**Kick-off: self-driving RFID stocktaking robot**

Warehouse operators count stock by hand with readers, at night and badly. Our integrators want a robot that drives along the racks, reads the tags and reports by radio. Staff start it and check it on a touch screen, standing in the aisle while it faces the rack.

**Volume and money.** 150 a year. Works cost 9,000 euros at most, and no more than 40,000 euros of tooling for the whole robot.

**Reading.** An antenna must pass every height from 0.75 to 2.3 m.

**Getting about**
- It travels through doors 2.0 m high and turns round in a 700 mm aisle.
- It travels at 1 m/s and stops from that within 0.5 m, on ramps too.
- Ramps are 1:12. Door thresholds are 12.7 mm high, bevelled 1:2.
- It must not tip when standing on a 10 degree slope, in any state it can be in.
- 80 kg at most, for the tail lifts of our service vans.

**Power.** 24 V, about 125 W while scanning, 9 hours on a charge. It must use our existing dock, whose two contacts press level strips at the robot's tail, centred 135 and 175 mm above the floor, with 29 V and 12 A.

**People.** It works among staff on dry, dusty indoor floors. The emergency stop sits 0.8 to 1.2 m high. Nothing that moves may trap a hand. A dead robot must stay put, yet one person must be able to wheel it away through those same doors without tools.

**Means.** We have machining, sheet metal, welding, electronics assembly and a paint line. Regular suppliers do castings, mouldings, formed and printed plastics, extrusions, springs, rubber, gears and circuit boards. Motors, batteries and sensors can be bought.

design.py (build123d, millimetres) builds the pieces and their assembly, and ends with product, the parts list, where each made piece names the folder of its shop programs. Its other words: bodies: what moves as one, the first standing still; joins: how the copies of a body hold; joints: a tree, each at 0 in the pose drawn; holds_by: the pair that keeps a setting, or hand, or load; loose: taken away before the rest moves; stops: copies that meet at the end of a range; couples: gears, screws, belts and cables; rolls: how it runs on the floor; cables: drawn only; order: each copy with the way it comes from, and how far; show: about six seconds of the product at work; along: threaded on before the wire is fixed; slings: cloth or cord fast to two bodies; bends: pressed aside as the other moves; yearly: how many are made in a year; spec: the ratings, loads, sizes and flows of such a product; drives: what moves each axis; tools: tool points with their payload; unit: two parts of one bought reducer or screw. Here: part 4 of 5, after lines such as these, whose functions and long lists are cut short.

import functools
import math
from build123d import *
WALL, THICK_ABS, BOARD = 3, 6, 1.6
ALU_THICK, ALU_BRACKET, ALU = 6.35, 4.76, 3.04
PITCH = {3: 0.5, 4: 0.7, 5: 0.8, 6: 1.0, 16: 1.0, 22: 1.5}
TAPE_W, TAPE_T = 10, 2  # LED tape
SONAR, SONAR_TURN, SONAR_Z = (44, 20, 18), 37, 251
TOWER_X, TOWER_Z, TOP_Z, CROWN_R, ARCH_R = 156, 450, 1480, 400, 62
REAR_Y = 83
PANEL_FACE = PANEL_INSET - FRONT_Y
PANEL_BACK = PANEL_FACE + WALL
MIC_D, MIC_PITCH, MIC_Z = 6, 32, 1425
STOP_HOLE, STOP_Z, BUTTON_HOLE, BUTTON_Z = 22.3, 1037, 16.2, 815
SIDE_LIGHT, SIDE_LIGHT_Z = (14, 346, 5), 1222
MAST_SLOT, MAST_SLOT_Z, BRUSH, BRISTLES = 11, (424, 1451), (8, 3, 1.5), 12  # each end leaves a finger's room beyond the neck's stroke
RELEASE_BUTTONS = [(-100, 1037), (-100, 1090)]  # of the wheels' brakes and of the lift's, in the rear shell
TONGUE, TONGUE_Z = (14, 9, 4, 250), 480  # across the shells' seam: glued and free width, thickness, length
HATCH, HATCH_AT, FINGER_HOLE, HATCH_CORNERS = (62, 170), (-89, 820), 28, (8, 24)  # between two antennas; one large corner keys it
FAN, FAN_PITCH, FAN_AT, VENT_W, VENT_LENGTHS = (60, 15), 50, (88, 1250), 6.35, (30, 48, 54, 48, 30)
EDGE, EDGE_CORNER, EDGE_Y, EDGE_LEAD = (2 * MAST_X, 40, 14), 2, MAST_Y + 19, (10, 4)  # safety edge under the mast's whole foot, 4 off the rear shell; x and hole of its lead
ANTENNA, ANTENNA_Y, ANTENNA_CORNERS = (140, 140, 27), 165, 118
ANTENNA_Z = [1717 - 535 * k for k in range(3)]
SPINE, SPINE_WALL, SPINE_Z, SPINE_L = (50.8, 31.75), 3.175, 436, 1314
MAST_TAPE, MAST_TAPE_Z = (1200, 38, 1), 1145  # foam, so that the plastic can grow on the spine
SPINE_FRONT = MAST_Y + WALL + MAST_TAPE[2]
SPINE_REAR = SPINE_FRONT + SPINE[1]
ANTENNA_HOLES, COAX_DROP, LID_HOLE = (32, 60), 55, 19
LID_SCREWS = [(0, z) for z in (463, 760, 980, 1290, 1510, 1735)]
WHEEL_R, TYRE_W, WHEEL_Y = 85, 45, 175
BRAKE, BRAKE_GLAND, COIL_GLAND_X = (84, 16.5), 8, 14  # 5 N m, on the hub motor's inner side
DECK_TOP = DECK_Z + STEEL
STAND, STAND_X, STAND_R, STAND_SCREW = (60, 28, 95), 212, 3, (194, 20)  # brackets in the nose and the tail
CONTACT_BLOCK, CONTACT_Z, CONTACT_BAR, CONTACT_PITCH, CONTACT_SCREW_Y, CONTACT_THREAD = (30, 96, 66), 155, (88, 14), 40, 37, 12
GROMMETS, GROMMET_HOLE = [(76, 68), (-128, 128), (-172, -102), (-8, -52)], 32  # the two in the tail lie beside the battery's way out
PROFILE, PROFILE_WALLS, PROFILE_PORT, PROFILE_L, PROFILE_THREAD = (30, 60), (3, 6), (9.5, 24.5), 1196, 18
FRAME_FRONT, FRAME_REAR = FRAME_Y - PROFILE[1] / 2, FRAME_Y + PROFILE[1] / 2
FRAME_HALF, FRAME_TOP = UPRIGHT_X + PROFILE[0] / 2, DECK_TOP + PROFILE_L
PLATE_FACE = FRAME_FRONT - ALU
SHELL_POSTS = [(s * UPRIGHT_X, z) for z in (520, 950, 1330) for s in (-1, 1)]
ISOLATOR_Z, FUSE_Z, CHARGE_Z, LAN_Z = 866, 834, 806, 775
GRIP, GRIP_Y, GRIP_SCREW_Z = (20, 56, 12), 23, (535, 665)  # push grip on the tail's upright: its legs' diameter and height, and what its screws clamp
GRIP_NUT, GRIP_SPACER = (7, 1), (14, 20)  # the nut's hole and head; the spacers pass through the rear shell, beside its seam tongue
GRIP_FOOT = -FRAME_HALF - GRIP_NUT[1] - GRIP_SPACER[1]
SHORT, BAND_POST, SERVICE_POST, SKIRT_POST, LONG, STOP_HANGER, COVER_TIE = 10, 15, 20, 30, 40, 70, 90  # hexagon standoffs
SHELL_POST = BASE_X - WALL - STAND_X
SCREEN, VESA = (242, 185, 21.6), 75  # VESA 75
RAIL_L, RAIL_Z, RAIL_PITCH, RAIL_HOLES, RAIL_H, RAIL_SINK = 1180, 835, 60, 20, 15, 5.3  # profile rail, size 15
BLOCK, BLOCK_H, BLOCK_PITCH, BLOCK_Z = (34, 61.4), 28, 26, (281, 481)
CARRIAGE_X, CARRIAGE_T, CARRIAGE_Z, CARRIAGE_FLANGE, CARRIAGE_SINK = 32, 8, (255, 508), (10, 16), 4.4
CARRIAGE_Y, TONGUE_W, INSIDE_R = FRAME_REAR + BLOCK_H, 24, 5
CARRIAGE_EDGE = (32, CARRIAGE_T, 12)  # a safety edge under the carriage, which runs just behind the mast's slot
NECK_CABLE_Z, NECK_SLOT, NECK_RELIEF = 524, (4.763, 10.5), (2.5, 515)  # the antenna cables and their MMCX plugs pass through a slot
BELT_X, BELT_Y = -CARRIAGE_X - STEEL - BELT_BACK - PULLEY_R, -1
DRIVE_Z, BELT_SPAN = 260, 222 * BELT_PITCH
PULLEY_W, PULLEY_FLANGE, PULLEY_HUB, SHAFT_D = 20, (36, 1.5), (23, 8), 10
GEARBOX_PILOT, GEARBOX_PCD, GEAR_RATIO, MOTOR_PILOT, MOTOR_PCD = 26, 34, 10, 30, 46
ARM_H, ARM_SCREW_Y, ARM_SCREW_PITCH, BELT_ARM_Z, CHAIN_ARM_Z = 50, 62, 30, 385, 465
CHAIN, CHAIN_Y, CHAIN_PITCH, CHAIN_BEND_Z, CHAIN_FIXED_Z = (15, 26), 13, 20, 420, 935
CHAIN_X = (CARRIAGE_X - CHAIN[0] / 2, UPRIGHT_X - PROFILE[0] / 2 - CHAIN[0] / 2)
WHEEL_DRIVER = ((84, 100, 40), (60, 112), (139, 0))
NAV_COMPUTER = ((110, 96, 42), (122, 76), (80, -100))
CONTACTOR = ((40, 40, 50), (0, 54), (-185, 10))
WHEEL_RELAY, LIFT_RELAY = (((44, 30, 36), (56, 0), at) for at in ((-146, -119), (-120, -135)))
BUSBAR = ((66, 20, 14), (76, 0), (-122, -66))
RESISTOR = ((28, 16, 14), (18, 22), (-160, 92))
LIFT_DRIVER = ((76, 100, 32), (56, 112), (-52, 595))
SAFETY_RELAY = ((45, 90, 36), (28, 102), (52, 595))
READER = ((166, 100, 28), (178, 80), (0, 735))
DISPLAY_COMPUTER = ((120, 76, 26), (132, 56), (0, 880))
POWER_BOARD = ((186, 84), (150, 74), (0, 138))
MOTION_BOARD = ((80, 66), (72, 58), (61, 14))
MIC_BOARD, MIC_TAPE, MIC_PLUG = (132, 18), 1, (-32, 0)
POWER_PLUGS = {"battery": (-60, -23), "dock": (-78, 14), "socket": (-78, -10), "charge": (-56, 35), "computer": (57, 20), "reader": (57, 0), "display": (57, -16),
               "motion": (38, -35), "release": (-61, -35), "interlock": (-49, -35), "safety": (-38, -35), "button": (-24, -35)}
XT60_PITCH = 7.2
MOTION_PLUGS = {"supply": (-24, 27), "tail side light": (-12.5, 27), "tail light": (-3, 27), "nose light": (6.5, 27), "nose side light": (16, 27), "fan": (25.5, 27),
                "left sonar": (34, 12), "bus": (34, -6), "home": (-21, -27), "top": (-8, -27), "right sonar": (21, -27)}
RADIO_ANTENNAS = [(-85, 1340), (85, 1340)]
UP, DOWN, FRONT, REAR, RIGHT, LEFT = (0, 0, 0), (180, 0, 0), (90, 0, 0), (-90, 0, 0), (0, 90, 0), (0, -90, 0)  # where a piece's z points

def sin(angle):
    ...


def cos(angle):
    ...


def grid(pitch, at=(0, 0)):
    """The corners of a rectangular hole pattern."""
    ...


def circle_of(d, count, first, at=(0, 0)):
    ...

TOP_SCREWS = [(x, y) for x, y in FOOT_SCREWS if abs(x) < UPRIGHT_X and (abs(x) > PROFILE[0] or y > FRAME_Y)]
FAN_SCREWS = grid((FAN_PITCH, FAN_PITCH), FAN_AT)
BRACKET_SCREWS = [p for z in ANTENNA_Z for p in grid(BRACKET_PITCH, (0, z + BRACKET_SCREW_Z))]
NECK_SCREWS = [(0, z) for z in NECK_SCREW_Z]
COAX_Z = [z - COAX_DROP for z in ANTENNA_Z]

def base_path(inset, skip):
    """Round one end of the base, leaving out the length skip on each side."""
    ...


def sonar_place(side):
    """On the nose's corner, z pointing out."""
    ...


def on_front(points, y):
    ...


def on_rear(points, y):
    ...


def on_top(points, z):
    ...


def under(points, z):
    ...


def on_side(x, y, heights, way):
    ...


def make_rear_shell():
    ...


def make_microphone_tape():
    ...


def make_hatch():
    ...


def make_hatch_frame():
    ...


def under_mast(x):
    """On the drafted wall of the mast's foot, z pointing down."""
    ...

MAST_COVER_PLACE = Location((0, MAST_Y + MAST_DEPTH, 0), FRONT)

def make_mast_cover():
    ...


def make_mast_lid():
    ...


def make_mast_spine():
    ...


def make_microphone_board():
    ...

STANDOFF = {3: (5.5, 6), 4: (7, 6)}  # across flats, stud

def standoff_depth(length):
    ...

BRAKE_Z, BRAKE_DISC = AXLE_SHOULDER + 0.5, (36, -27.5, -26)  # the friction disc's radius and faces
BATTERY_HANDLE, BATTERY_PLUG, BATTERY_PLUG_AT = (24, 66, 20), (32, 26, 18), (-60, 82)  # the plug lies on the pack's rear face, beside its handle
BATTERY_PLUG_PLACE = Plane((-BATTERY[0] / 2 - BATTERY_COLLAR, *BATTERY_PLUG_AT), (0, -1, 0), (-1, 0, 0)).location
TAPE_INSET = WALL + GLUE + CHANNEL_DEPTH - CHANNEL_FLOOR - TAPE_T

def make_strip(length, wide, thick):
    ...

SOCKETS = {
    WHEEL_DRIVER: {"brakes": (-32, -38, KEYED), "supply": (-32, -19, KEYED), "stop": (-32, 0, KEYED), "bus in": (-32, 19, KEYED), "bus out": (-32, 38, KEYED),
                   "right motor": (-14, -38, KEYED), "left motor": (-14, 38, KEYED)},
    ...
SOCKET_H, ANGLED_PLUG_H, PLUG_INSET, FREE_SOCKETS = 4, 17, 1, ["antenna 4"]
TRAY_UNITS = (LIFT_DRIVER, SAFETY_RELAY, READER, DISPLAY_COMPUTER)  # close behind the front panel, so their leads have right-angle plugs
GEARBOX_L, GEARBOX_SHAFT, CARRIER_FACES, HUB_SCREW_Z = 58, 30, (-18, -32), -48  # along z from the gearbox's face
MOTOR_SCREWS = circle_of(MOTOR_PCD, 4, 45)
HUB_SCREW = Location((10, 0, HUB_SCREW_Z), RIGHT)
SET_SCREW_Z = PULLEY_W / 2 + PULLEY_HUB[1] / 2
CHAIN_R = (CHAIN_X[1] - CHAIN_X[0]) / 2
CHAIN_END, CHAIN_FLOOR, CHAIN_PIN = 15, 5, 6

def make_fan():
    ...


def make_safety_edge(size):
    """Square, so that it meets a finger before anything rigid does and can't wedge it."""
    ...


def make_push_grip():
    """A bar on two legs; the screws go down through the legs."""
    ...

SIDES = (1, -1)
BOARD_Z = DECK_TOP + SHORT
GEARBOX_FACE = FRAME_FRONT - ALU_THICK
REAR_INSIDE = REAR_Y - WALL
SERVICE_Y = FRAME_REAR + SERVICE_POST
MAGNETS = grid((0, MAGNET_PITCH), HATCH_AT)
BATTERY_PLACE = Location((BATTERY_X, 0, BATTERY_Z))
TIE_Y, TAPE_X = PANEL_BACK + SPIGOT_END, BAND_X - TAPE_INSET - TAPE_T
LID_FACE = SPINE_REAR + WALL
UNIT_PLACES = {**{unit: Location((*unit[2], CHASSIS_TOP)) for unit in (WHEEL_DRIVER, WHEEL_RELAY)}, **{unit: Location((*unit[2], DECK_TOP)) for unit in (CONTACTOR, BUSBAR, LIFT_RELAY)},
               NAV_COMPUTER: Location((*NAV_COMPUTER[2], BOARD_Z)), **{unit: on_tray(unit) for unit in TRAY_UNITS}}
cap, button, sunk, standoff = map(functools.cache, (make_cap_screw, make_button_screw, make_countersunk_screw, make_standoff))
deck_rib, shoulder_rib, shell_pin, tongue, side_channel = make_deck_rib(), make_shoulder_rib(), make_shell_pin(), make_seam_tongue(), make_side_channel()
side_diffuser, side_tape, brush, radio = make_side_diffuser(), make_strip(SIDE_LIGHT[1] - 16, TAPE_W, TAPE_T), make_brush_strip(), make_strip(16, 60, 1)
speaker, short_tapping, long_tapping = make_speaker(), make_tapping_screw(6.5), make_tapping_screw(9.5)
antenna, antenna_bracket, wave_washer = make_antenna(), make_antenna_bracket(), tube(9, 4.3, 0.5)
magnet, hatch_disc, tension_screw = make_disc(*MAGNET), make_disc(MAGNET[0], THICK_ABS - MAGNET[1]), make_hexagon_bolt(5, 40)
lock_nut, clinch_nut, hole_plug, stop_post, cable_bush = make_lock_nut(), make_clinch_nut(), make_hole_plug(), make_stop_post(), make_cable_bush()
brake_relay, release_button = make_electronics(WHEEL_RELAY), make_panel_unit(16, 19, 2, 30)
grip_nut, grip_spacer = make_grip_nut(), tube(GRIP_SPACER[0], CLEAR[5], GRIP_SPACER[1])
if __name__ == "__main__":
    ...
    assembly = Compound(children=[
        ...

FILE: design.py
        Location((0, PANEL_BACK, MIC_Z), REAR) * make_microphone_tape(),  # Microphone tape-1
        Location((0, PANEL_BACK + MIC_TAPE, MIC_Z), REAR) * make_microphone_board(),  # Microphone board-1

        Location() * make_rear_shell(),  # Rear shell-1
        *[Location((s * (TOWER_X - WALL), 0, z), way) * tongue for s, z, way in ((1, TONGUE_Z, UP), (-1, TONGUE_Z + TONGUE[3], (0, 180, 0)))],  # Seam tongue
        *[place * standoff(4, LONG) for place in on_rear(SHELL_POSTS, FRAME_REAR)],  # Rear standoff
        *[place * button(4, 10) for place in on_rear(SHELL_POSTS, REAR_Y)],  # Rear cover screw
        *[place * grip_nut for place in on_side(-FRAME_HALF, GRIP_Y, GRIP_SCREW_Z, LEFT)],  # Grip nut
        *[place * grip_spacer for place in on_side(GRIP_FOOT + GRIP_SPACER[1], GRIP_Y, GRIP_SCREW_Z, LEFT)],  # Grip spacer
        Location((GRIP_FOOT, GRIP_Y, sum(GRIP_SCREW_Z) / 2), LEFT) * make_push_grip(),  # Push grip-1
        *[place * cap(5, 45) for place in on_side(GRIP_FOOT - GRIP[2], GRIP_Y, GRIP_SCREW_Z, LEFT)],  # Grip screw
        *[place * hole_plug for place in on_rear(NECK_SCREWS, LID_FACE)],  # Hole plug
        *[Location((0, REAR_INSIDE - BRUSH[1] / 2, 0), (90, turn, 0)) * brush for turn in (0, 180)],  # Brush strip
        Location((HATCH_AT[0], REAR_INSIDE, HATCH_AT[1]), FRONT) * make_hatch_frame(),  # Hatch frame-1
        *[place * magnet for place in on_rear(MAGNETS, REAR_INSIDE - THICK_ABS)],  # Hatch magnet
        Location((HATCH_AT[0], REAR_Y, HATCH_AT[1]), FRONT) * make_hatch(),  # Service hatch-1
        *[place * hatch_disc for place in on_front(MAGNETS, REAR_INSIDE)],  # Hatch disc
        Location((FAN_AT[0], REAR_INSIDE, FAN_AT[1]), FRONT) * make_fan(),  # Fan-1
        *[place * button(4, 25) for place in on_rear(FAN_SCREWS, REAR_Y)],  # Fan screw
        *[place * lock_nut for place in on_front(FAN_SCREWS, REAR_INSIDE - FAN[1])],  # Fan nut
        *[place * radio for place in on_front(RADIO_ANTENNAS, REAR_INSIDE)],  # Radio antenna
        *[place * release_button for place in on_rear(RELEASE_BUTTONS, REAR_Y)],  # Brake release button

        MAST_COVER_PLACE * make_mast_cover(),  # Mast cover-1
        under_mast(0) * make_safety_edge(EDGE),  # Safety edge-1
        Location((0, SPINE_FRONT, MAST_TAPE_Z), (90, 0, 90)) * make_strip(*MAST_TAPE),  # Mast tape-1
        Location((0, SPINE_FRONT + SPINE[1] / 2, SPINE_Z)) * make_mast_spine(),  # Mast spine-1
        *[place * cap(5, 16) for place in on_rear(NECK_SCREWS, SPINE_FRONT + SPINE_WALL)],  # Neck screw
        *[place * cable_bush for place in [*on_front([(0, NECK_CABLE_Z)], SPINE_FRONT), *on_rear([(0, z) for z in COAX_Z], SPINE_REAR)]],  # Cable bush
        Location((0, LID_FACE, 0), FRONT) * make_mast_lid(),  # Mast lid-1
        *[place * button(3, 6) for place in on_rear(LID_SCREWS, LID_FACE)],  # Lid screw
        *[Location((0, 0, z)) * antenna_bracket for z in ANTENNA_Z],  # Antenna bracket
        *[place * button(3, 8) for place in on_rear(BRACKET_SCREWS, SPINE_REAR + ALU_BRACKET)],  # Antenna bracket screw
        *[Location((0, ANTENNA_Y, z), REAR) * antenna for z in ANTENNA_Z],  # RFID antenna
        *[place * button(4, 10) for z in ANTENNA_Z for place in on_front(grid(ANTENNA_HOLES, (0, z)), ANTENNA_Y - ALU_BRACKET)],  # Antenna screw
        *[place * long_tapping for z in ANTENNA_Z for place in on_front(grid((ANTENNA_CORNERS, ANTENNA_CORNERS), (0, z)), ANTENNA_Y + 2.6)],  # Radome screw
    ])


# ---------------------------------------------------------------- the product

WHITE, TEAL, OPAL = "#e9e8e2 plastic", "#20525c paint", "#c4e8ff plastic"
ABS, MILD, AL, AL_SHEET, AL_PROFILE = "ABS", "mild steel S235", "aluminium 6061-T6", "aluminium 5052-H32", "aluminium 6063-T6"


def thread(d, place, depth, male=False):
    """A thread that runs from a place along its -z."""
    return {"male": male, "d": d, "pitch": PITCH[d], "from": list(place.position), "to": list((place * Location((0, 0, -depth))).position)}


def threads(d, depth, places):
    return [thread(d, place, depth) for place in places]


def made(material, finish, *names, **more):
    return {name: {"folder": name.lower().replace(" ", "_"), "material": material, "finish": finish, **more} for name in names}


def standard(sold_as, *names, **more):
    return {name: {"bought": sold_as, **more} for name in names}


def unit(name, sold_as, material, finish, grams, **more):
    return standard(sold_as, name, material=material, finish=finish, grams=grams, **more)


def standoffs(d, length, *names):
    ends = [thread(d, Location(), STANDOFF[d][1], True), thread(d, Location((0, 0, length)), standoff_depth(length))]
    return standard(f"male-female hexagon standoff M{d} x {length} + {STANDOFF[d][1]}, brass", *names, material="brass", finish="nickel", threads=ends)


def panel_thread(d, deep=14):
    return [thread(d, Location((0, 0, -0.5)), deep - 0.5, True)]


HUB_MOTOR = "brushless hub motor wheel 6.5 inch, 24 V 150 W, 5 N m rated, 12 N m peak, 4096-count encoder and Hall sensors, spring brake 5 N m with a 12 W coil"
CASTOR = "swivel castor, top plate 60 x 60, 50 x 20 rubber, 40 kg"
RAIL = "profile rail and carriage 15, standard, 1180 long, two blocks, 11.4 kN"
SERVO = "servo motor 24 V 100 W, 0.32 N m, 3000 rpm, flange 40, with 17-bit encoder and spring brake"
GEARBOX = "planetary gearbox 10:1, size 42, one stage"
STOP = "emergency stop button 22 mm, 40 mm head, twist release, 2 NC"
DRAG_CHAIN = "drag chain 15 x 26, bend radius 38, with end links"
LIDAR = "lidar scanner 0.02 to 24 m, 5 V 2 W"
MONITOR = "open-frame touch screen, 4:3, 12 V 6 W, VESA 75"
SHAFT_SCREWS = [Location((PULLEY_HUB[0] / 2, 0, SET_SCREW_Z), RIGHT), Location((0, PULLEY_HUB[0] / 2, SET_SCREW_Z), REAR)]

PIECES = {
    **made(ABS, WHITE, "Front shell", "Rear shell", "Nose shell", "Tail shell", "Shell rib", "Deck rib", "Shoulder rib", "Lidar floor", "Lidar wall", "Service hatch", "Hatch frame", "Cover post", "Stop post"),
    **made(ABS, TEAL, "Front panel", "Side band", "Skirt", "Mast cover", "Mast lid"),
    **made(ABS, "black plastic", "Speaker baffle", "Dome base"),
    **made("PA12", "#e9e8e2 paint", "Seam trim"),
    **made("PA12", WHITE, "Seam tongue"),
    **made("acrylic", OPAL, "Nose diffuser", "Tail diffuser", "Side diffuser"),
    **made("acrylic", "clear", "Camera window"),
    **made("foam", "black foam", "Screen gasket", "Microphone tape", "Battery pad"),
    **made(MILD, "dark grey paint", "Chassis plate", "Battery tray", "Battery strap", "End bracket"),
    **made(MILD, "#e9e8e2 paint", "Deck"),
    **made(MILD, "zinc steel", "Belt arm", "Chain arm", "Castor mount"),
    **made("free-cutting steel 11SMnPb30", "zinc steel", "Deck post"),
    **made("stainless steel 303", "stainless steel", "Idler shaft", "Pivot pin"),
    **made(AL, "aluminium", "Wheel carrier", "Axle cap", "Pivot fork", "Shell pin", "Carriage", "Belt clamp", "Idler fork", "Motor plate", "Top plate"),
    **made(AL_SHEET, "aluminium", "Equipment tray", "Head plate", "Service plate", "Antenna bracket"),
    **made(AL_PROFILE, "aluminium", "Upright", "Lift column", "Mast spine"),
    **made("acetal (POM)", WHITE, "Contact block"),
    **made("copper", "nickel", "Charging contact"),
    **made("FR4", "green", "Power board", "Motion board", "Microphone board"),

    **unit("Hub motor stator", HUB_MOTOR, "steel", "blackened steel", 1400),
    **unit("Hub motor rotor", HUB_MOTOR, "aluminium", "aluminium", 1000),
    **unit("Hub motor brake", HUB_MOTOR, "steel", "zinc steel", 480),
    **unit("Hub motor bearing", HUB_MOTOR, "bearing steel", "ground steel", 45),
    **unit("Tyre", HUB_MOTOR, "rubber", "black rubber", 480),
    **unit("Castor plate", CASTOR, "zinc steel", "zinc steel", 86),
    **unit("Castor fork", CASTOR, "zinc steel", "zinc steel", 93),
    **unit("Castor wheel", CASTOR, "rubber", "grey", 33),

    **standard("wrapped bush 12 x 14 x 15, steel with PTFE lining", "Pivot bush", material="bronze", finish="bronze", grams=4.5),
    **unit("Pivot washer", "thrust washer 12 x 20 x 1, acetal", "acetal (POM)", "black plastic", 0.3),
    **unit("Battery", "lithium iron phosphate battery pack 25.6 V 50 Ah, with 50 A fuse, protection board, thermistor, charge gauge on CAN and a shrouded socket", "ABS", "#24467a plastic", 10400),
    **unit("Battery plug", "keyed, latching right-angle battery plug, two poles 50 A and two signal pins, touch-proof", "PA6", "red plastic", 35),
    **unit("Minus busbar", "insulated busbar 100 A, four terminals", "PA6", "black plastic", 60),
    **unit("Brake relay", "flange-mounted relay, four changeover contacts 10 A, 30 A peak, coil 24 V 1.5 W with suppressor", "PA6", "grey plastic", 70),
    **unit("Brake release button", "metal push button switch 16 mm, momentary, flush, 30 V 3 A", "stainless steel", "stainless steel", 16, threads=panel_thread(16)),
    **unit("Precharge resistor", "aluminium-clad resistor 5.6 ohm, 25 W", "aluminium", "aluminium", 14),
    **unit("Charge socket", "keyed two-pole charging socket 22 mm, 20 A", "brass", "nickel", 32, threads=panel_thread(22)),
    **unit("Rear camera", "time-of-flight depth camera, flush, USB, 5 V 1.5 W", "ABS", "#2c3032 plastic", 16),
    **unit("Safety edge", "pressure-sensitive safety edge 40 x 14 on a stiff back, 102 long, 8k2, self-adhesive", "rubber", "black rubber", 50),
    **unit("Carriage safety edge", "miniature pressure-sensitive safety edge 8 x 12, 32 long, 8k2, self-adhesive", "rubber", "black rubber", 3),
    **unit("Nose light channel", "flexible U-channel for LED tape 26 x 10, 650 long", "PVC", WHITE, 110),
    **unit("Tail light channel", "flexible U-channel for LED tape 26 x 10, 560 long", "PVC", WHITE, 95),
    **unit("Side light channel", "flexible U-channel for LED tape 22 x 10, 354 long", "PVC", WHITE, 55),
    **unit("Depth camera", "colour and depth camera, USB, 5 V 2.5 W", "aluminium", "black plastic", 75, threads=threads(4, 8, under(grid((2 * STAND_SCREW[1], 0)), 0))),
    **unit("Lidar", LIDAR, "PC", "black plastic", 110),
    **unit("Lidar window", LIDAR, "PC", "#301418 plastic", 40),
    **unit("Ultrasonic sensor", "ultrasonic distance sensor, sealed, two transducers, 5 V 0.1 W", "ABS", "#2c3032 plastic", 14),
    **unit("Wheel driver", "two-channel hub motor servo driver 24 V, 15 A a channel, 30 A peak, CAN in and out, brake output that drops to half voltage once open, safe torque off", "aluminium", "black paint", 430),
    **unit("Navigation computer", "fanless computer 12 V 18 W, eight cores, three Ethernet, three USB, CAN in and out, digital I/O, Wi-Fi and 4G on two SMA", "aluminium", "dark grey paint", 650),
    **unit("Contactor", "DC contactor 100 A with two normally closed mirror contacts, coil 24 V 2 W with suppressor", "PA6", "black plastic", 180),
    **unit("Lift driver", "servo driver 24 V, 10 A, 20 A peak, CAN in and out, brake output, safe torque off", "aluminium", "black paint", 280),
    **unit("Safety relay", "configurable safety relay 24 V 2 W: two-channel stop, two safety edge and feedback inputs, delayed outputs, monitored reset", "PA6", "yellow plastic", 220),
    **unit("RFID reader", "UHF RFID reader, four SMA ports, 33 dBm, 12 V 12 W", "aluminium", "aluminium", 620),
    **unit("Display computer", "display computer 12 V 6 W, with Ethernet, USB, screen and microphone ports and a stereo amplifier", "aluminium", "dark grey paint", 300),
    **unit("Touch screen", MONITOR, "steel", "black paint", 900, threads=threads(4, 10, under(grid((VESA, VESA)), 0))),
    **unit("Screen glass", MONITOR, "glass", "#2c36dc plastic", 220),
    **unit("Emergency stop body", STOP, "PA6", "black plastic", 14, threads=panel_thread(22, 13)),
    **unit("Emergency stop head", STOP, "PA6", "#b8202c plastic", 14),
    **unit("Emergency stop contacts", STOP, "PA6", "grey plastic", 28),
    **unit("Power button", "metal push button switch 16 mm, latching, 24 V 2 A", "stainless steel", "stainless steel", 16, threads=panel_thread(16)),
    **unit("Battery isolator switch", "two-pole battery isolator switch 22 mm, 32 V 50 A", "PA6", "red plastic", 70, threads=panel_thread(22)),
    **unit("Fuse holder", "panel fuse holder 16 mm with fuse 32 V 30 A", "PA6", "black plastic", 18, threads=panel_thread(16)),
    **unit("Network socket", "RJ45 panel socket 22 mm", "PA6", "black plastic", 20, threads=panel_thread(22)),
    **unit("Large panel nut", "panel nut M22 x 1.5", "brass", "nickel", 5, threads=threads(22, 4, [Location((0, 0, 4))])),
    **unit("Small panel nut", "panel nut M16 x 1", "brass", "nickel", 3, threads=threads(16, 3, [Location((0, 0, 3))])),
    **unit("Speaker", "square-flanged loudspeaker, 2 inch, 4 ohm, 5 W", "steel", "black paint", 105),
    **unit("Fan", "axial fan 60 x 60 x 15, 24 V 1.6 W, 28 m3/h", "PBT", "black plastic", 41),
    **unit("Radio antenna", "adhesive Wi-Fi and 4G antenna 60 x 16", "PET", "black plastic", 2),
    **unit("Push grip", "bow grip 150 long, for two M5 cap screws from the front, 130 apart", "PA6", "black plastic", 75),
    **unit("Grip spacer", "spacer tube 14 x 5.5 x 20", "aluminium", "aluminium", 7),
    **unit("Grip nut", "blind rivet nut M5, flat head, for a 3 mm wall", "steel", "zinc steel", 2, threads=threads(5, 6, [Location((0, 0, -5))])),
    **unit("Dome", "clear camera dome 95", "PC", "clear", 38),
    **unit("Dome camera", "ball camera, USB, 5 V 1.5 W", "ABS", "#201c2a plastic", 70),
    **unit("RFID antenna", "UHF RFID panel antenna 140 x 140, circular, 6 dBi", "ABS", WHITE, 380, threads=threads(4, 8, under(grid(ANTENNA_HOLES), 0))),
    **unit("Nose LED tape", "self-adhesive blue LED tape 24 V 3 W, 10 wide, 640 long", "polyimide", OPAL, 14),
    **unit("Tail LED tape", "self-adhesive blue LED tape 24 V 3 W, 10 wide, 550 long", "polyimide", OPAL, 13),
    **unit("Side LED tape", "self-adhesive blue LED tape 24 V 1.5 W, 10 wide, 330 long", "polyimide", OPAL, 7),
    **unit("Brush strip", "brush strip with 12 mm bristles, on foam tape, 1030 long", "PA6", "black plastic", 30, flexible=True),
    **unit("Mast tape", "double-sided acrylic foam tape 38 x 1, 1200 long", "foam", "grey foam", 30),
    **unit("Cable bush", "snap bushing for a 12 mm hole, head 15.5, panel 0.8 to 3.2", "PA6", "black plastic", 0.4, flexible=True),
    **unit("Hole plug", "hole plug 12 mm, flat head 15.5, panel 0.8 to 3.2", "PA6", WHITE, 0.6, flexible=True),
    **unit("Hatch disc", "self-adhesive steel disc 8 x 1", "steel", "zinc steel", 0.4),
    **unit("Grommet", "rubber grommet for a 32 mm hole, 5 mm panel", "rubber", "black rubber", 5, flexible=True),
    **unit("Lift rail", RAIL, "bearing steel", "ground steel", 1710),
    **unit("Rail block", RAIL, "bearing steel", "ground steel", 180, threads=threads(4, 5, on_top(grid((BLOCK_PITCH, BLOCK_PITCH)), BLOCK_H))),
    **unit("Lift motor", SERVO, "steel", "black paint", 620),
    **unit("Lift motor rotor", SERVO, "steel", "ground steel", 105),
    **unit("Gearbox", GEARBOX, "aluminium", "aluminium", 260, threads=[*threads(4, 8, on_top(circle_of(GEARBOX_PCD, 4, 45), 0)), *threads(4, 9, under(MOTOR_SCREWS, -GEARBOX_L))]),
    **unit("Gearbox input", GEARBOX, "steel", "ground steel", 32, threads=threads(4, 6, [HUB_SCREW])),
    **unit("Gearbox output shaft", GEARBOX, "steel", "ground steel", 110),
    **unit("Drive pulley", "flanged belt pulley with hub and two set screws, 20 teeth HTD 5M for a 15 mm belt, 10 mm bore", "aluminium 6061", "aluminium", 41, threads=threads(4, (PULLEY_HUB[0] - SHAFT_D) / 2, SHAFT_SCREWS)),
    **unit("Idler pulley", "toothed idler pulley HTD 5M, 20 teeth, 15 mm belt, for two 6800 bearings", "aluminium 6061", "aluminium", 24),
    **unit("Lift belt", "timing belt HTD 5M, 15 wide, steel cords, 2320 long", "rubber", "black rubber", 140, flexible=True),
    **unit("Idler shim", "shim ring 10 x 13 x 1", "steel", "steel", 0.4),
    **standard("rubber buffer 15 x 15, stud M4 x 6", "Lift buffer", "Rocker buffer", material="rubber", finish="black rubber", grams=6, threads=[thread(4, Location(), 6, True)]),
    **unit("Limit sensor", "inductive limit switch, flat, 8 mm range, 24 V", "PBT", "orange plastic", 20),
    **unit("Drag chain", DRAG_CHAIN, "PA6", "black plastic", 110, flexible=True),
    **unit("Chain end link", DRAG_CHAIN, "PA6", "black plastic", 7),
    **standard("BEARING 6800", "Idler bearing inner ring", "Idler bearing outer ring"),
    **standard("DIN6799 8", "Idler clip"),
    **standard("ORING 87x2", "Dome O-ring", material="rubber EPDM"),
    **standard("INSERT M4x6", "Post insert"),
    **standard("CLINCH M4", "Clinch nut"),
    **standard("MAGNET 8x5", "Hatch magnet"),
    **standard("DIN137 M4", "Contact spring washer"),
    **standard("ISO10511 M4", "Fan nut"),
    **standard("ISO4032 M4 with thread lock", "Shell standoff nut"),
    **standard("ISO4032 M5", "Tension lock nut"),
    **standard("ISO4017 M5x40", "Tension screw"),
    **standard("TAPPING 2.9x6.5", "Speaker screw"),
    **standard("TAPPING 2.9x9.5", "Radome screw", "Dome camera screw", finish="blackened steel"),
    # Liquid thread lock cracks ABS and polycarbonate, so screws in or near them have a nylon patch.
    **standard("ISO10642 M3x10 with nylon patch", "Band screw"),
    **standard("ISO7380 M3x6 with nylon patch", "Lid screw"),
    **standard("ISO7380 M3x8 with nylon patch", "Chain end screw", "Antenna bracket screw"),
    **standard("ISO7380 M4x10 with nylon patch", "Shell screw", "Skirt screw", "Front cover screw", "Rear cover screw", "Antenna screw"),
    **standard("ISO7380 M4x25", "Fan screw"),
    **standard("ISO4762 M3x6 with nylon patch", "Board screw", "Lidar screw", "Resistor screw"),
    **standard("ISO4762 M3x10 with nylon patch", "Limit sensor screw"),
    **standard("ISO4762 M3x14 with nylon patch", "Dome screw"),
    **standard("ISO4762 M4x12 with nylon patch", "Contact block screw"),
    **standard("ISO4762 M4x35", "Contact screw"),
    **standard("ISO4762 M5x45 with nylon patch", "Grip screw"),
    **standard("ISO4026 M4x6 with thread lock", "Pulley set screw", "Hub set screw", "Pivot set screw"),
    **standard("ISO7380 M4x6 with thread lock", "Wheel driver screw", "Computer screw", "Contactor screw", "Brake relay screw", "Busbar screw", "Strap screw", "Battery tray screw"),
    **standard("ISO7380 M4x8 with thread lock", "End bracket screw", "Depth camera screw", "Equipment screw"),
    **standard("ISO7380 M4x10 with thread lock", "Plate screw", "Service plate screw"),
    **standard("ISO7380 M4x12 with nylon patch", "Shell pin screw"),
    **standard("ISO10642 M4x10 with thread lock", "Screen screw"),
    **standard("ISO10642 M6x16 with thread lock", "Pivot fork screw"),
    **standard("ISO7380 M6x8 with thread lock", "Castor screw"),
    **standard("ISO7380 M6x16 with thread lock", "Post screw"),
    **standard("ISO4762 M3x14 with thread lock", "Clamp screw"),
    **standard("ISO4762 M4x8 with thread lock", "Block screw"),
    **standard("ISO4762 M4x12 with thread lock", "Gearbox screw", "Motor screw", "Arm screw"),
    **standard("ISO4762 M4x16 with thread lock", "Rail screw"),
    **standard("ISO4762 M5x12 with thread lock", "Motor plate screw"),
    **standard("ISO4762 M5x16 with thread lock", "Neck screw"),
    **standard("ISO4762 M6x20 with thread lock", "Foot screw", "Top plate screw"),
    **standard("ISO4762 M6x25 with thread lock", "Castor mount screw"),
    **standard("ISO4762 M6x35 with thread lock", "Axle screw"),
    **standoffs(3, SHORT, "Board standoff"),
    **standoffs(3, BAND_POST, "Band standoff"),
    **standoffs(3, LONG, "Dome standoff"),
    **standoffs(4, SHORT, "Computer standoff"),
    **standoffs(4, SERVICE_POST, "Service standoff"),
    **standoffs(4, SKIRT_POST, "Skirt standoff"),
    **standoffs(4, SHELL_POST, "Shell standoff"),
    **standoffs(4, LONG, "Screen standoff", "Rear standoff"),
    **standoffs(4, STOP_HANGER, "Buffer standoff"),
    **standoffs(4, COVER_TIE, "Cover standoff"),
}


def c(name, first=1, last=None):
    """The copies of a piece from first to last."""
    return [f"{name}-{k}" for k in range(first, (last or first) + 1)]


def one(*names):
    return [f"{name}-1" for name in names]


def pair(name, k):
    """The two copies that belong to side k."""
    return c(name, 2 * k - 1, 2 * k)


def joined(how, copies, *others):
    """Each copy to its own partner, or all of them to one."""
    return [[copy, others[k % len(others)], how] for k, copy in enumerate(copies)]


WHEEL_SIDES = (("left", 1, 1), ("right", 2, -1))
ABOVE_IT, BELOW_IT, AHEAD, BEHIND, SCREEN_SIDE, MAST_SIDE = [0, 0, 1], [0, 0, -1], [1, 0, 0], [-1, 0, 0], [0, -1, 0], [0, 1, 0]


def put(copies, way=None, travel=30):
    return {"put": copies, "from": way, "travel": travel} if way else {"put": copies}


def group(name, steps, way, travel):
    return [{"group": name, "steps": steps}, put([f"@{name}"], way, travel)]


def castor(k):
    return [put([*c("Castor plate", k), *c("Castor fork", k), *c("Castor wheel", k)], BELOW_IT), put(c("Castor screw", 4 * k - 3, 4 * k), BELOW_IT, 12)]


def wheel_module(name, k, side):
    rocker = group(f"{name} rocker", [
        put(c("Wheel carrier", k)), put(c("Pivot bush", 2 * k - 1), MAST_SIDE), put(c("Pivot bush", 2 * k), SCREEN_SIDE),
        put(c("Pivot washer", 2 * k - 1), MAST_SIDE, 5), put(c("Pivot washer", 2 * k), SCREEN_SIDE, 5)], ABOVE_IT, 50)
    return group(f"{name} wheel module", [
        put(c("Pivot fork", k)), *rocker, put(c("Pivot pin", k), [0, side, 0], 70), put(pair("Pivot set screw", k), ABOVE_IT, 15),
        put([*c("Hub motor stator", k), *c("Hub motor rotor", k), *c("Hub motor brake", k), *c("Tyre", k), *pair("Hub motor bearing", k)], [0, side, 0], 50),
        put(c("Axle cap", k), BELOW_IT), put(pair("Axle screw", k), BELOW_IT, 40), put(c("Castor mount", k), BELOW_IT), put(pair("Castor mount screw", k), ABOVE_IT, 35)], ABOVE_IT, 140)


def base_shell(name, k, way, more):
    return [*group(name.lower(), [put(one(name)), put([*c("Shell rib", k), *c("Deck rib", k)], [-v for v in way], 260), *more], way, 260), put(pair("Shell screw", k), way, 15)]


def light(name, k, way, travel):
    """The tape goes onto its channel's floor, the channel behind the slot, and the diffuser into the slot from outside."""
    return [*group(f"{name.lower()} light {k}", [put(c(f"{name} light channel", k)), put(c(f"{name} LED tape", k), way, travel)], [-v for v in way], travel), put(c(f"{name} diffuser", k), way, travel)]


def shell_posts(k, way):
    return [put(pair("Shell standoff", k), way, 15), put(pair("Shell standoff nut", k), [-v for v in way], 10)]


def antenna_unit(k):
    return group(f"antenna {k}", [
        put(c("RFID antenna", k)), put(c("Radome screw", 4 * k - 3, 4 * k), SCREEN_SIDE, 15), put(c("Antenna bracket", k), SCREEN_SIDE), put(c("Antenna screw", 4 * k - 3, 4 * k), SCREEN_SIDE, 15)], MAST_SIDE, 30)


def inward(side):
    return [-sin(SONAR_TURN), -side * cos(SONAR_TURN), 0]


ORDER = [
    put(one("Chassis plate")),
    *castor(3), *castor(4), put(c("Rocker buffer", 1, 2), ABOVE_IT, 12),
    *group("depth camera", [put(c("End bracket", 1)), put(one("Depth camera"), AHEAD), put(c("Depth camera screw", 1, 2), BEHIND, 15), *shell_posts(1, AHEAD)], ABOVE_IT, 30),
    put(c("End bracket screw", 3, 4), ABOVE_IT, 15),
    put(one("Wheel driver"), ABOVE_IT, 100), put(c("Wheel driver screw", 1, 4), ABOVE_IT, 15), put(c("Brake relay", 1), ABOVE_IT), put(c("Brake relay screw", 1, 2), ABOVE_IT, 15),
    *group("strap", [put(one("Battery strap")), put(one("Battery pad"), BELOW_IT, 120)], ABOVE_IT, 130), put(c("Strap screw", 1, 4), ABOVE_IT, 15),
    *(step for side in WHEEL_SIDES for step in wheel_module(*side)),
    put(c("Pivot fork screw", 1, 8), BELOW_IT, 25), *castor(1), *castor(2),
    put(c("Deck post", 1, 6), ABOVE_IT, 160), put(c("Post screw", 1, 6), BELOW_IT, 25),
    *group("battery", [put(one("Battery tray")), put(one("Battery"), ABOVE_IT, 40)], BEHIND, 360), put(c("Battery tray screw", 1, 2), ABOVE_IT, 15),
    *group("contacts", [put(one("Contact block")), put(c("Charging contact", 1, 2), BEHIND), put(c("Contact spring washer", 1, 4), AHEAD), put(c("Contact screw", 1, 4), AHEAD, 45),
                        put(c("End bracket", 2), AHEAD), put(c("Contact block screw", 1, 2), AHEAD, 20), *shell_posts(2, BEHIND)], BEHIND, 80),
    put(c("End bracket screw", 1, 2), ABOVE_IT, 15),
    *group("frame", [
        put(one("Lift column")), put(c("Limit sensor", 1, 2), BEHIND), put(c("Limit sensor screw", 1, 4), BEHIND, 20),
        put(one("Lift rail"), MAST_SIDE), put(c("Rail screw", 1, RAIL_HOLES), MAST_SIDE, 25), put(c("Rail block", 1, 2), ABOVE_IT, RAIL_L + 20),
        put(one("Deck"), BELOW_IT), *group("upright", [put(c("Upright", 1)), put(c("Chain end link", 2), BEHIND), put(c("Chain end screw", 3, 4), BEHIND, 20)], ABOVE_IT, 30), put(c("Upright", 2), ABOVE_IT), put(c("Grip nut", 1, 2), BEHIND, 15),
        put(c("Foot screw", 1, 12), BELOW_IT), put(c("Grommet", 1, 4), ABOVE_IT, 15), put(c("Lift buffer", 1), ABOVE_IT, 12),
        put(c("Shell pin", 1, 8), ABOVE_IT), put(c("Shell pin screw", 1, 8), BELOW_IT, 15), put(c("Buffer standoff", 1, 2), BELOW_IT, 15), put(c("Rocker buffer", 3, 4), BELOW_IT, 12), put(one("Lidar wall"), BELOW_IT)], ABOVE_IT, 50),
    put(c("Post screw", 7, 12), ABOVE_IT, 25),
    put([*c("Board standoff", 1, 8), *one("Contactor", "Precharge resistor")], ABOVE_IT, PROFILE_L), {"put": one("Motion board"), "path": [[0, 0, 40], [0, 250, 0]]},
    put([*c("Board screw", 5, 8), *c("Contactor screw", 1, 2), *c("Resistor screw", 1, 2)], ABOVE_IT, PROFILE_L),
    *group("carriage", [put(one("Carriage")), put(one("Carriage safety edge"), BELOW_IT)], MAST_SIDE, 40), put(c("Block screw", 1, 8), MAST_SIDE, 20),
    put(one("Belt arm"), MAST_SIDE, 100), put(c("Arm screw", 1, 2), BEHIND, 20),
    {"group": "drive", "steps": [
        put(one("Motor plate")), put(one("Gearbox", "Gearbox input", "Gearbox output shaft"), SCREEN_SIDE, 40), put(c("Gearbox screw", 1, 4), MAST_SIDE, 20),
        put(one("Lift motor", "Lift motor rotor"), SCREEN_SIDE), put(c("Motor screw", 1, 4), SCREEN_SIDE, 115), put(one("Hub set screw"), AHEAD, 25),
        put(one("Drive pulley"), MAST_SIDE), put(c("Pulley set screw", 1), AHEAD, 10), put(c("Pulley set screw", 2), ABOVE_IT, 10)]},
    {"put": ["@drive"], "path": [[0, -3, 0], [0, 0, 45], [0, -60, 0]]},
    put(c("Motor plate screw", 1, 6), SCREEN_SIDE, 20),
    put([*c("Brake relay", 2), *one("Minus busbar")], ABOVE_IT), put([*c("Brake relay screw", 3, 4), *c("Busbar screw", 1, 2)], ABOVE_IT, 15),
    *group("top", [
        put(one("Idler fork")),
        *group("idler", [put(one("Idler pulley")), put([*c("Idler bearing inner ring", 1), *c("Idler bearing outer ring", 1)], MAST_SIDE, 10),
                         put([*c("Idler bearing inner ring", 2), *c("Idler bearing outer ring", 2)], SCREEN_SIDE, 10), put(c("Idler shim", 1), SCREEN_SIDE, 5), put(c("Idler shim", 2), MAST_SIDE, 5)], BELOW_IT, 50),
        put(one("Idler shaft"), SCREEN_SIDE, 45), put(one("Idler clip"), BEHIND, 20),
        *group("top plate", [put(one("Top plate")), put(c("Lift buffer", 2), BELOW_IT, 12), put(c("Tension screw", 1, 2), ABOVE_IT, 45), put(c("Tension lock nut", 1, 2), BELOW_IT, 40)], ABOVE_IT, 30)], ABOVE_IT, 100),
    put(c("Top plate screw", 1, len(TOP_SCREWS)), ABOVE_IT),
    {"put": one("Lift belt"), "in_place": "threaded"}, put(one("Belt clamp"), BEHIND, 10), put(c("Clamp screw", 1, 4), BEHIND, 18),
    *group("chain arm", [put(one("Chain arm")), put(c("Chain end link", 1), BEHIND), put(c("Chain end screw", 1, 2), BEHIND, 20)], AHEAD, 40),
    put(c("Arm screw", 3, 4), AHEAD, 240), {"put": one("Drag chain"), "path": [[0, 0, -25], [0, -200, 0]]},
    put(c("Computer standoff", 1, 4), ABOVE_IT, PROFILE_L), put(one("Power board", "Navigation computer"), ABOVE_IT, PROFILE_L), put([*c("Board screw", 1, 4), *c("Computer screw", 1, 4)], ABOVE_IT, PROFILE_L),
    *group("tray", [put(one("Equipment tray")), put(c("Clinch nut", 1, 16), MAST_SIDE, 5), put(one("Lift driver", "Safety relay", "RFID reader", "Display computer"), SCREEN_SIDE), put(c("Equipment screw", 1, 16), SCREEN_SIDE, 12)], SCREEN_SIDE, 40),
    *group("screen", [put(one("Touch screen", "Screen glass")), put(one("Screen gasket"), SCREEN_SIDE), put(c("Screen standoff", 1, 4), MAST_SIDE, 15), put(one("Head plate"), MAST_SIDE),
                      put(c("Screen screw", 1, 4), MAST_SIDE, 15)], SCREEN_SIDE, 40),
    put(c("Plate screw", 1, 12), SCREEN_SIDE, 15),
    put(one("Lidar", "Lidar window"), ABOVE_IT, 50), put(c("Lidar screw", 1, 4), ABOVE_IT, 12),
    put(c("Skirt standoff", 1, 6), BELOW_IT, 15), put(one("Skirt"), BELOW_IT, 80), put(c("Skirt screw", 1, 6), BELOW_IT, 15),
    put(c("Band standoff", 1, 2), AHEAD, 15), put(c("Band standoff", 3, 4), BEHIND, 15), put(c("Dome standoff", 1, 3), ABOVE_IT, 15),
    *group("band", [put(one("Side band")), *light("Side", 1, AHEAD, 30), *light("Side", 2, BEHIND, 30)], SCREEN_SIDE, 150),
    put(c("Band screw", 1, 2), AHEAD, 15), put(c("Band screw", 3, 4), BEHIND, 15),
    put(one("Dome base"), ABOVE_IT), put(one("Dome O-ring"), ABOVE_IT, 10), put(c("Dome screw", 1, 3), ABOVE_IT, 20), put(one("Dome camera"), ABOVE_IT), put(c("Dome camera screw", 1, 2), ABOVE_IT, 12), put(one("Dome"), ABOVE_IT, 60),
    put([*c("Service standoff", 1, 2), *c("Rear standoff", 1, 6)], MAST_SIDE, 15),
    *group("service plate", [put(one("Service plate")), put(one("Battery isolator switch", "Fuse holder", "Charge socket", "Network socket"), MAST_SIDE, 40),
                             put([*c("Large panel nut", 1, 3), *c("Small panel nut", 1)], SCREEN_SIDE, 40)], MAST_SIDE, 60),
    put(c("Service plate screw", 1, 2), MAST_SIDE, 15),
    *group("rear cover", [
        put(one("Rear shell")), put(c("Shoulder rib", 1), BELOW_IT), put([*c("Seam tongue", 1, 2), *c("Brush strip", 1, 2), *c("Radio antenna", 1, 2), *one("Hatch frame", "Fan")], SCREEN_SIDE), put([*c("Hatch magnet", 1, 2), *c("Fan screw", 1, 4)], MAST_SIDE),
        put(c("Brake release button", 1, 2), MAST_SIDE, 40), put(c("Small panel nut", 3, 4), SCREEN_SIDE, 40),
        put(c("Fan nut", 1, 4), SCREEN_SIDE, 15), *group("hatch", [put(one("Service hatch")), put(c("Hatch disc", 1, 2), SCREEN_SIDE, 10)], MAST_SIDE, 15)], MAST_SIDE, 260),
    put(c("Rear cover screw", 1, 6), MAST_SIDE, 15),
    put(c("Grip spacer", 1, 2), BEHIND, 60), put(one("Push grip"), BEHIND, 60), put(c("Grip screw", 1, 2), BEHIND, 100),
    *group("mast", [
        put(one("Mast spine")), put(c("Cable bush", 1), SCREEN_SIDE, 12), put(c("Cable bush", 2, 4), MAST_SIDE, 12), put(one("Mast tape"), SCREEN_SIDE), put(one("Mast cover"), SCREEN_SIDE, 50), put(one("Safety edge"), BELOW_IT),
        put(one("Mast lid"), MAST_SIDE), put(c("Lid screw", 1, 6), MAST_SIDE, 15), *(step for k in (1, 2, 3) for step in antenna_unit(k)), put(c("Antenna bracket screw", 1, 12), MAST_SIDE, 15)], MAST_SIDE, 30),
    put(c("Neck screw", 1, 3), MAST_SIDE, 55),
    # Front cover, nose and tail go on last, and each comes off by itself.
    *group("front cover", [
        put(one("Front shell")), put(c("Shoulder rib", 2), BELOW_IT), put(one("Front panel"), MAST_SIDE, 150), put([*c("Cover post", 1, 8), *c("Stop post", 1, 2), *one("Speaker baffle", "Microphone tape")], MAST_SIDE),
        put([*c("Post insert", 1, 6), *c("Speaker", 1, 2), *one("Microphone board")], MAST_SIDE), put(c("Cover standoff", 1, 6), MAST_SIDE, 15), put(c("Speaker screw", 1, 8), MAST_SIDE, 12),
        put(one("Emergency stop body", "Emergency stop head", "Power button"), SCREEN_SIDE, 40), put([*c("Large panel nut", 4), *c("Small panel nut", 2)], MAST_SIDE, 40),
        put(one("Emergency stop contacts"), MAST_SIDE)], SCREEN_SIDE, 260),
    put(c("Front cover screw", 1, 6), MAST_SIDE, 15), put(c("Hole plug", 1, 3), MAST_SIDE, 12),
    *base_shell("Nose shell", 1, AHEAD, [
        put(one("Lidar floor", "Camera window"), BEHIND, 260), *light("Nose", 1, AHEAD, 260),
        *(put(c("Ultrasonic sensor", k), inward(side)) for _, k, side in WHEEL_SIDES), put(c("Seam trim", 1), MAST_SIDE), put(c("Seam trim", 2), SCREEN_SIDE)]),
    put(one("Battery plug"), BEHIND, 12),
    *base_shell("Tail shell", 2, BEHIND, [*light("Tail", 1, BEHIND, 260), put(one("Rear camera"), AHEAD)]),
]


def on(body, *corners):
    return [(*corner, body) for corner in corners]


def out_of_plug(end, before):
    """A lead that is drawn to a right-angle plug on the tray ends on that plug's side."""
    for unit in TRAY_UNITS:
        for x, z, size in SOCKETS[unit].values():
            off, way, halves = end - Vector(unit[2][0] + x, end.Y, unit[2][1] + z), before - end, [side / 2 - PLUG_INSET for side in size]
            if end.Y < PLATE_FACE - unit[0][2] and abs(off.X) < halves[0] and abs(off.Z) < halves[1]:
                return end + way * min((math.copysign(half, w) - o) / w for half, o, w in zip(halves, (off.X, off.Z), (way.X, way.Z)) if abs(w) > 0.01)
    return end


def cable(d, finish, *corners):
    """Straight from corner to corner, with bends of a little over three diameters' radius."""
    points, bodies = [Vector(*tuple(corner)[:3]) for corner in corners], [(*corner, "frame")[3] for corner in corners]
    for end, before in ((0, 1), (-1, -2)):
        points[end] = out_of_plug(points[end], points[before])
    ways = [(b - a).normalized() for a, b in zip(points, points[1:])]
    through = [(bodies[0], points[0], ways[0])]
    for body, point, come, go in zip(bodies[1:], points[1:], ways, ways[1:]):
        lead = 3.1 * d * math.tan(math.radians(come.get_angle(go)) / 2)
        through += [(body, point - come * lead, come), (body, point + go * lead, go)]
    through.append((bodies[-1], points[-1], ways[-1]))
    return {"d": d, "finish": f"{finish} rubber", "through": [[body, list(point), list(way)] for body, point, way in through]}


def socket(unit, name, out, across=(0, 0)):
    """The corner at a distance in front of a socket, and the socket's mouth; on the tray, a point in the right-angle plug."""
    x, y, _ = SOCKETS[unit][name]
    return [tuple((UNIT_PLACES[unit] * Location((x + across[0], y + across[1], unit[0][2] + SOCKET_H + d))).position) for d in ((out,) if unit in TRAY_UNITS else (out, 0))]


def plug(board, places, name, out, across=(0, 0)):
    x, y = (board[2][k] + places[name][k] + across[k] for k in (0, 1))
    return [(x, y, BOARD_Z + BOARD + d) for d in (out, 0)]


def through_deck(k, across, *heights):
    return [(GROMMETS[k][0] + across[0], GROMMETS[k][1] + across[1], z) for z in heights]


def upward(x, y, *heights):
    return [(x, y, z) for z in heights]


def from_battery(up, across, *heights):
    """Out of the battery plug's side, and up through the deck beside the pack."""
    start = (BATTERY_PLACE * BATTERY_PLUG_PLACE * Location((BATTERY_PLUG[0] / 2, up, BATTERY_PLUG[2] / 2))).position
    return [tuple(start), *through_deck(2, across, start.Z, *heights)]


def release_button(k, across, y):
    """From the back of a button to a corner at y."""
    x, z = (RELEASE_BUTTONS[k][i] + across[i] for i in (0, 1))
    return [(x, REAR_Y - 30, z), (x, y, z)]


def service(x, z, lane):
    """From a lane behind the tray to the back of a unit on the service plate."""
    return [(*lane, z), (HATCH_AT[0] + x, SERVICE_Y + ALU - 30, z)]


def tape_end(skip, z, way):
    (x, y), _, _ = base_path(TAPE_INSET + TAPE_T / 2, skip + 2)
    return way * x, -y, z


def from_gland(name, side, x, z):
    y = side * (WHEEL_Y + BRAKE_Z + BRAKE[1] / 2)
    return [(-side * x, y, WHEEL_R + BRAKE[0] / 2 + BRAKE_GLAND, f"{name} carrier"), (-side * x, y, z)]


def motor_cable(name, side):
    return cable(7, "black", *from_gland(name, side, 0, 178), (125, side * 98, 178), *socket(WHEEL_DRIVER, f"{name} motor", 58))


def sonar_lead(side):
    return [tuple((sonar_place(side) * Location((0, 0, 0.3 - SONAR[2] - d))).position) for d in (0, 25)]


def down_chain(y, z, top):
    """From over the tray down through the drag chain, and up beside the carriage."""
    loop = [(sum(CHAIN_X) / 2 - 1 + (CHAIN_R + 1.3) * cos(a), y, CHAIN_BEND_Z - (CHAIN_R + 1.3) * sin(a)) for a in range(15, 180, 30)]
    return [*upward(CHAIN_X[1] - 1, y, top, CHAIN_FIXED_Z - CHAIN_END), *loop, *on("mast", *upward(CHAIN_X[0] - 1, y, CHAIN_ARM_Z - CHAIN_END, z))]


def through_chain(y, z, top):
    """On from the drag chain into the carriage's neck."""
    return [*down_chain(y, z, top), *on("mast", (CHAIN_X[0] - 1, CARRIAGE_Y - 9, z), (0, CARRIAGE_Y - 9, z))]


def coaxial(k):
    """From the reader through the drag chain, the neck and the spine to an antenna."""
    z, lane = NECK_CABLE_Z + 0.9 + 2.55 * (k - 1), SPINE_FRONT + 17
    return cable(2.5, "brown", *socket(READER, f"antenna {k + 1}", 12), (20 * (k - 1), -67, 730 - 6 * k), *upward(62 + 5 * k, -61, 812 - 6 * k, 996 - 6 * k), *through_chain(CHAIN_Y + 2 - 4.5 * k, z, 996 - 6 * k),
                 *on("mast", (0, lane - 4 * (k - 1), z), *upward(8 * (k - 2), lane - 4 * (k - 1), z + 30, COAX_Z[k] - 30), (0, lane, COAX_Z[k]), (0, ANTENNA_Y - 9, COAX_Z[k])))


def edge_lead():
    z = NECK_CABLE_Z - 3.85
    return cable(1.8, "yellow", *socket(SAFETY_RELAY, "mast edge", 8), (40, -71, 656), (112, -40, 668), *upward(112, -32, 700, 940), (CHAIN_X[1] - 1, -32, 1000), *through_chain(CHAIN_Y + 5.5, z, 1000),
                 *on("mast", (0, EDGE_Y - 6, z), (EDGE_LEAD[0], EDGE_Y, z - 14), tuple(under_mast(EDGE_LEAD[0]).position)))


def carriage_edge_lead():
    """Down the carriage between the blocks and its flange."""
    x, z = (BLOCK[0] / 2 + CARRIAGE_X - CARRIAGE_FLANGE[0]) / 2, CARRIAGE_Z[0] - 8
    return cable(1.8, "yellow", *socket(SAFETY_RELAY, "carriage edge", 4), (64, -67, 650), (116, -40, 660), *upward(116, -36, 700, 940), (CHAIN_X[1] - 1, -36, 1004), *down_chain(CHAIN_Y + 8.5, 514, 1004),
                 *on("mast", *upward(x, CARRIAGE_Y - 12, 514, z), (CARRIAGE_EDGE[0] / 2 - 3, CARRIAGE_Y, z)))


power_plug, motion_plug = functools.partial(plug, POWER_BOARD, POWER_PLUGS), functools.partial(plug, MOTION_BOARD, MOTION_PLUGS)
SIDE_LEAD_X, TAPE_FOOT = TAPE_X + 0.75 * TAPE_T, SIDE_LIGHT_Z - SIDE_LIGHT[1] / 2 + 8

# Rails
#   Battery, 22 to 29 V: a 50 A fuse in the pack, its plug, then the 30 A fuse and the isolator. It feeds the power board, and the contactor in front of both drivers (20 to 55 V).
#     Its minus goes to the busbar. To change the pack: isolator off, tail shell and its bracket off, the plug pulled, two screws out of the tray.
#   Battery, 7 A: power board, behind its fuse and the transistor that the power button switches.
#   Battery, 3 A, for the brake release: power board, behind a fuse of its own and ahead of that transistor.
#   24 V regulated, 0.84 A: power board. It feeds the safety relay, the contactor's coil and the motion board with the lights and the fan.
#   12 V, 3 A, twice: power board. One feeds the navigation computer, the other the reader and the display computer.
#   5 V, 0.5 A and 3.3 V: motion board. 5 V over USB: both computers.
#   29 V, 12 A: charging contacts or charge socket, each through its own ideal diode on the power board, so that the one not in use is dead.
#     Then a 20 A fuse and the isolator's second pole, which is bridged to its battery side: a flat or switched-off robot charges, and an isolated one is dead on any charger.
# Each pin-out on the power board has a plug of its own kind: JST XH with two pins for 12 V, three for 24 V and four for the release buttons,
#   VH for the interlock and PH for the power button. Leads that fit each other's sockets carry the same voltage on the same pins.
#   The motion board has XH for its supply and its sensors, and PH for the rest: two pins for the lights and the fan, three for the bus.
# Draw while it scans: electronics 64 W, or 74 at the battery; wheel brakes 6, at half voltage once open; drivers 6; rolling at 0.3 m/s 15; lift and its brake 6 on average.
#   That is 107 W. Nine tenths of 1280 Wh give 128 W for 9 hours, so 21 W are left for safety scanners and floor-edge sensors. It stops and shuts its computers down with the last tenth left, which keeps the brake release alive.
# Drivers and inputs
#   Hub motors with their encoders and brakes: wheel driver, 15 A each. Lift motor, its brake and its encoder: lift driver, 10 A.
#   Stop button, two channels, and both safety edges: safety relay. It tells both drivers to brake, and two seconds later takes their torque off and drops the contactor: the slowest stop, down a ramp, takes 1.7.
#   All three brakes fall in then, and whenever the supply fails.
#   Either edge stops the lift at once. It slows to 30 mm/s for its last 220 mm down, in which the carriage passes the slot's end, and its last 30 up,
#     and its driver adds no more than 20 N to the mast's weight on the way down.
#   The navigation computer resets the relay when the button is out again and the operator has confirmed on the screen.
#   The relay resets only if the contactor's mirror contact has closed, and first charges the drivers through the resistor for 0.2 s; both have cores in the coil's lead.
#   Brake release: while a button is held, its relay takes the brakes off their driver and puts them on the battery. The feed passes the contactor's second mirror contact,
#     so it works only with the drives dead: stopped, faulted or switched off, and with an empty pack from a charger on the socket.
#     The lower button frees both wheels. The upper one frees the lift and shorts its motor's phases: the mast sinks at about 20 mm/s, and can be raised by hand.
#   Limit sensors, ultrasonic sensors, lights, fan and the charger's voltage: motion board.
#   Lidar, depth camera, rear camera, radio antennas and network socket: navigation computer. RFID antennas: reader.
#   Screen, speakers, microphones and dome camera: display computer.
#   CAN bus, from end to end: battery, lift driver, navigation computer, wheel driver, motion board.
# Leads into a cover, a rocker, the contact block or the battery plug have a loop of slack, and those into the mast a plug joint in the spine, so that all these come off; drawn taut and whole
CABLES = [
    # Battery, fuse, isolator, contactor, drivers
    cable(5, "red", *from_battery(7, (-8, 6), 264), (-150, -42, 268), (-150, 52, 268), (-92, 52, 276), (-92, 5, 330), *service(-3, FUSE_Z - 2, (-92, 5))),
    cable(5, "red", *service(3, FUSE_Z + 1, (-86, 15))[::-1], *service(3, ISOLATOR_Z + 3, (-86, 15))),
    cable(5, "red", *service(-4, ISOLATOR_Z + 3, (-101, 15))[::-1], (-101, 15, 370), (-101, 50, 312), (-150, 50, 312), *socket(CONTACTOR, "battery", 24, (3, -2))),
    cable(5, "red", *socket(CONTACTOR, "load", 18, (-3, 0))[::-1], *through_deck(2, (1, 10), 305, 213), *socket(WHEEL_DRIVER, "supply", 93, (0, 3))),
    cable(5, "black", *from_battery(0, (1, -1), 280), *socket(BUSBAR, "battery", 28)),
    cable(5, "black", *socket(BUSBAR, "wheel driver", 20)[::-1], *through_deck(2, (9, 2), 272, 213), *socket(WHEEL_DRIVER, "supply", 93, (0, -3))),
    cable(4, "red", *socket(CONTACTOR, "load", 28, (4, 0))[::-1], (-140, -52, 322), (-70, -72, 430), *socket(LIFT_DRIVER, "supply", 6, (0, -3))),
    cable(4, "black", *socket(BUSBAR, "lift driver", 90)[::-1], (-70, -78, 420), *socket(LIFT_DRIVER, "supply", 13, (0, 3))),
    *(motor_cable(name, side) for name, _, side in WHEEL_SIDES),
    cable(6, "orange", (BELT_X + 33, GEARBOX_FACE - 80, DRIVE_Z), *upward(0, GEARBOX_FACE - 80, DRIVE_Z, 298), *socket(LIFT_RELAY, "motor", 22)),
    cable(6, "orange", *socket(LIFT_RELAY, "driver", 24)[::-1], (-55, -76, 385), *socket(LIFT_DRIVER, "motor", 12)),
    cable(5, "green", (BELT_X + 31, GEARBOX_FACE - 148, DRIVE_Z), (-4, GEARBOX_FACE - 148, DRIVE_Z), (-10, -140, 296), (-40, -100, 334), (-40, -78, 400), *socket(LIFT_DRIVER, "encoder", 12)),
    # Brakes and their release
    cable(4, "grey", *socket(WHEEL_DRIVER, "brakes", 93)[::-1], (-60, -100, 213), (-100, -113, 200), *socket(WHEEL_RELAY, "driver", 75)),
    cable(3, "grey", *from_gland("left", 1, COIL_GLAND_X, 219), *socket(WHEEL_RELAY, "left brake", 103)),
    cable(3, "grey", *from_gland("right", -1, COIL_GLAND_X, 155), (COIL_GLAND_X, -147, 200), (-80, -150, 196), *socket(WHEEL_RELAY, "right brake", 60)),
    cable(3, "grey", *power_plug("interlock", 56)[::-1], (-150, 72, 306), (-186, 36, 305), *socket(CONTACTOR, "interlock", 16, (3, 0))),
    cable(3, "grey", *power_plug("release", 34)[::-1], (-80, 76, 280), (-102, 40, 294), (-102, -14, 330), *release_button(0, (-2, -3), -14)[::-1]),
    cable(3, "grey", *release_button(0, (0, 4), 42), *release_button(1, (0, -4), 42)[::-1]),
    cable(3, "grey", *release_button(0, (3, -1), -9), (-97, -9, 338), (-97, -36, 338), (-150, -92, 306), *through_deck(2, (4, -9), 292, 140), *socket(WHEEL_RELAY, "button", 14)),
    cable(3, "grey", *release_button(1, (3, 2), -15), (-97, -15, 346), (-104, -36, 346), (-124, -104, 316), (-140, -130, 294), *socket(LIFT_RELAY, "button", 12)),
    # Charging
    *(cable(4, colour, (4.5 - STAND_X, CONTACT_SCREW_Y, z), (-192, CONTACT_SCREW_Y + 3, z), (-186, 100, z), *through_deck(1, (0, s * 5), z, 278), *power_plug("dock", 34, (0, s * XT60_PITCH / 2)))
      for colour, s, z in (("red", 1, CONTACT_Z + CONTACT_PITCH / 2), ("black", -1, CONTACT_Z - CONTACT_PITCH / 2))),
    *(cable(4, colour, *service(3 * s, CHARGE_Z, (HATCH_AT[0] + 3 * s, 19))[::-1], (HATCH_AT[0] + 3 * s, 19, 350), (-78 + 3 * s, 60, 296 + 3 * s), *power_plug("socket", 33 + 3 * s, (0, s * XT60_PITCH / 2)))
      for colour, s in (("red", 1), ("black", -1))),
    cable(4, "red", *power_plug("charge", 44)[::-1], (-66, 120, 294), (-66, 70, 296), (-78, 26, 335), (-86, 0, 385), (-86, 0, 780), (-92, -3, 815), *service(-2, ISOLATOR_Z - 5, (-92, -3))),
    # Power board
    cable(4, "red", *socket(CONTACTOR, "battery", 16, (-4, 3))[::-1], (-125, 90, 290), (-90, 94, 275), *power_plug("battery", 30, (XT60_PITCH / 2, 0))),
    cable(4, "black", *socket(BUSBAR, "power board", 26)[::-1], (-143, -36, 277), (-143, 60, 258), (-100, 108, 266), *power_plug("battery", 30, (-XT60_PITCH / 2, 0))),
    cable(4, "grey", *power_plug("computer", 26)[::-1], (146, 70, 275), (146, -36, 330), (71, -36, 330), *socket(NAV_COMPUTER, "supply", 24)),
    cable(4, "grey", *power_plug("reader", 48)[::-1], (-100, 100, 312), (-146, 56, 335), (-146, -40, 380), *upward(-102, -68, 460, 670), *socket(READER, "supply", 12)),
    cable(4, "grey", *power_plug("display", 56)[::-1], (-40, 108, 314), (-95, 92, 322), (-143, 54, 350), (-143, -36, 395), *upward(-110, -68, 470, 885), *socket(DISPLAY_COMPUTER, "supply", 15)),
    cable(4, "grey", *power_plug("motion", 24)[::-1], (40, 70, 269), *motion_plug("supply", 24)),
    cable(3, "grey", *power_plug("button", 86)[::-1], (-90, 84, 335), (-142, 50, 368), (-142, -30, 412), *upward(-118, -40, 470, BUTTON_Z), (0, -40, BUTTON_Z), (0, PANEL_FACE + 30, BUTTON_Z)),
    # Stop circuit
    cable(3, "yellow", *power_plug("safety", 12)[::-1], (-44, 88, 258), (-44, 48, 262), (-84, 30, 290), (-84, -12, 335), (-84, -40, 350), (40, -40, 440), (40, -76, 500), *socket(SAFETY_RELAY, "supply", 13)),
    cable(3, "yellow", *socket(CONTACTOR, "coil", 11)[::-1], (-190, -32, 297), (-150, -34, 297), (-100, -48, 325), (64, -48, 430), (64, -76, 490), *socket(SAFETY_RELAY, "contactor", 13)),
    *(cable(2, "yellow", *socket(CONTACTOR, name, 9, (0, 4))[::-1], (x, 60, 296), (x, RESISTOR[2][1], 270), (x, RESISTOR[2][1], DECK_TOP + RESISTOR[0][2] / 2 + 1.5))
      for name, x in (("precharge", RESISTOR[2][0] - 20), ("load", RESISTOR[2][0] + 20))),
    edge_lead(),
    carriage_edge_lead(),
    *(cable(3, "yellow", *upward(5 * s, -50, STOP_Z - 19, 1005 + 3 * s), (124 + 3 * s, -50, 1005 + 3 * s), (124 + 3 * s, -50, 700), (116 + 3 * s, -79, 604 - 9 * s), *socket(SAFETY_RELAY, name, 13))
      for name, s in zip(("stop 1", "stop 2"), SIDES)),
    cable(3, "yellow", *socket(SAFETY_RELAY, "lift", 12)[::-1], (-25, -75, 615), *socket(LIFT_DRIVER, "stop", 12)),
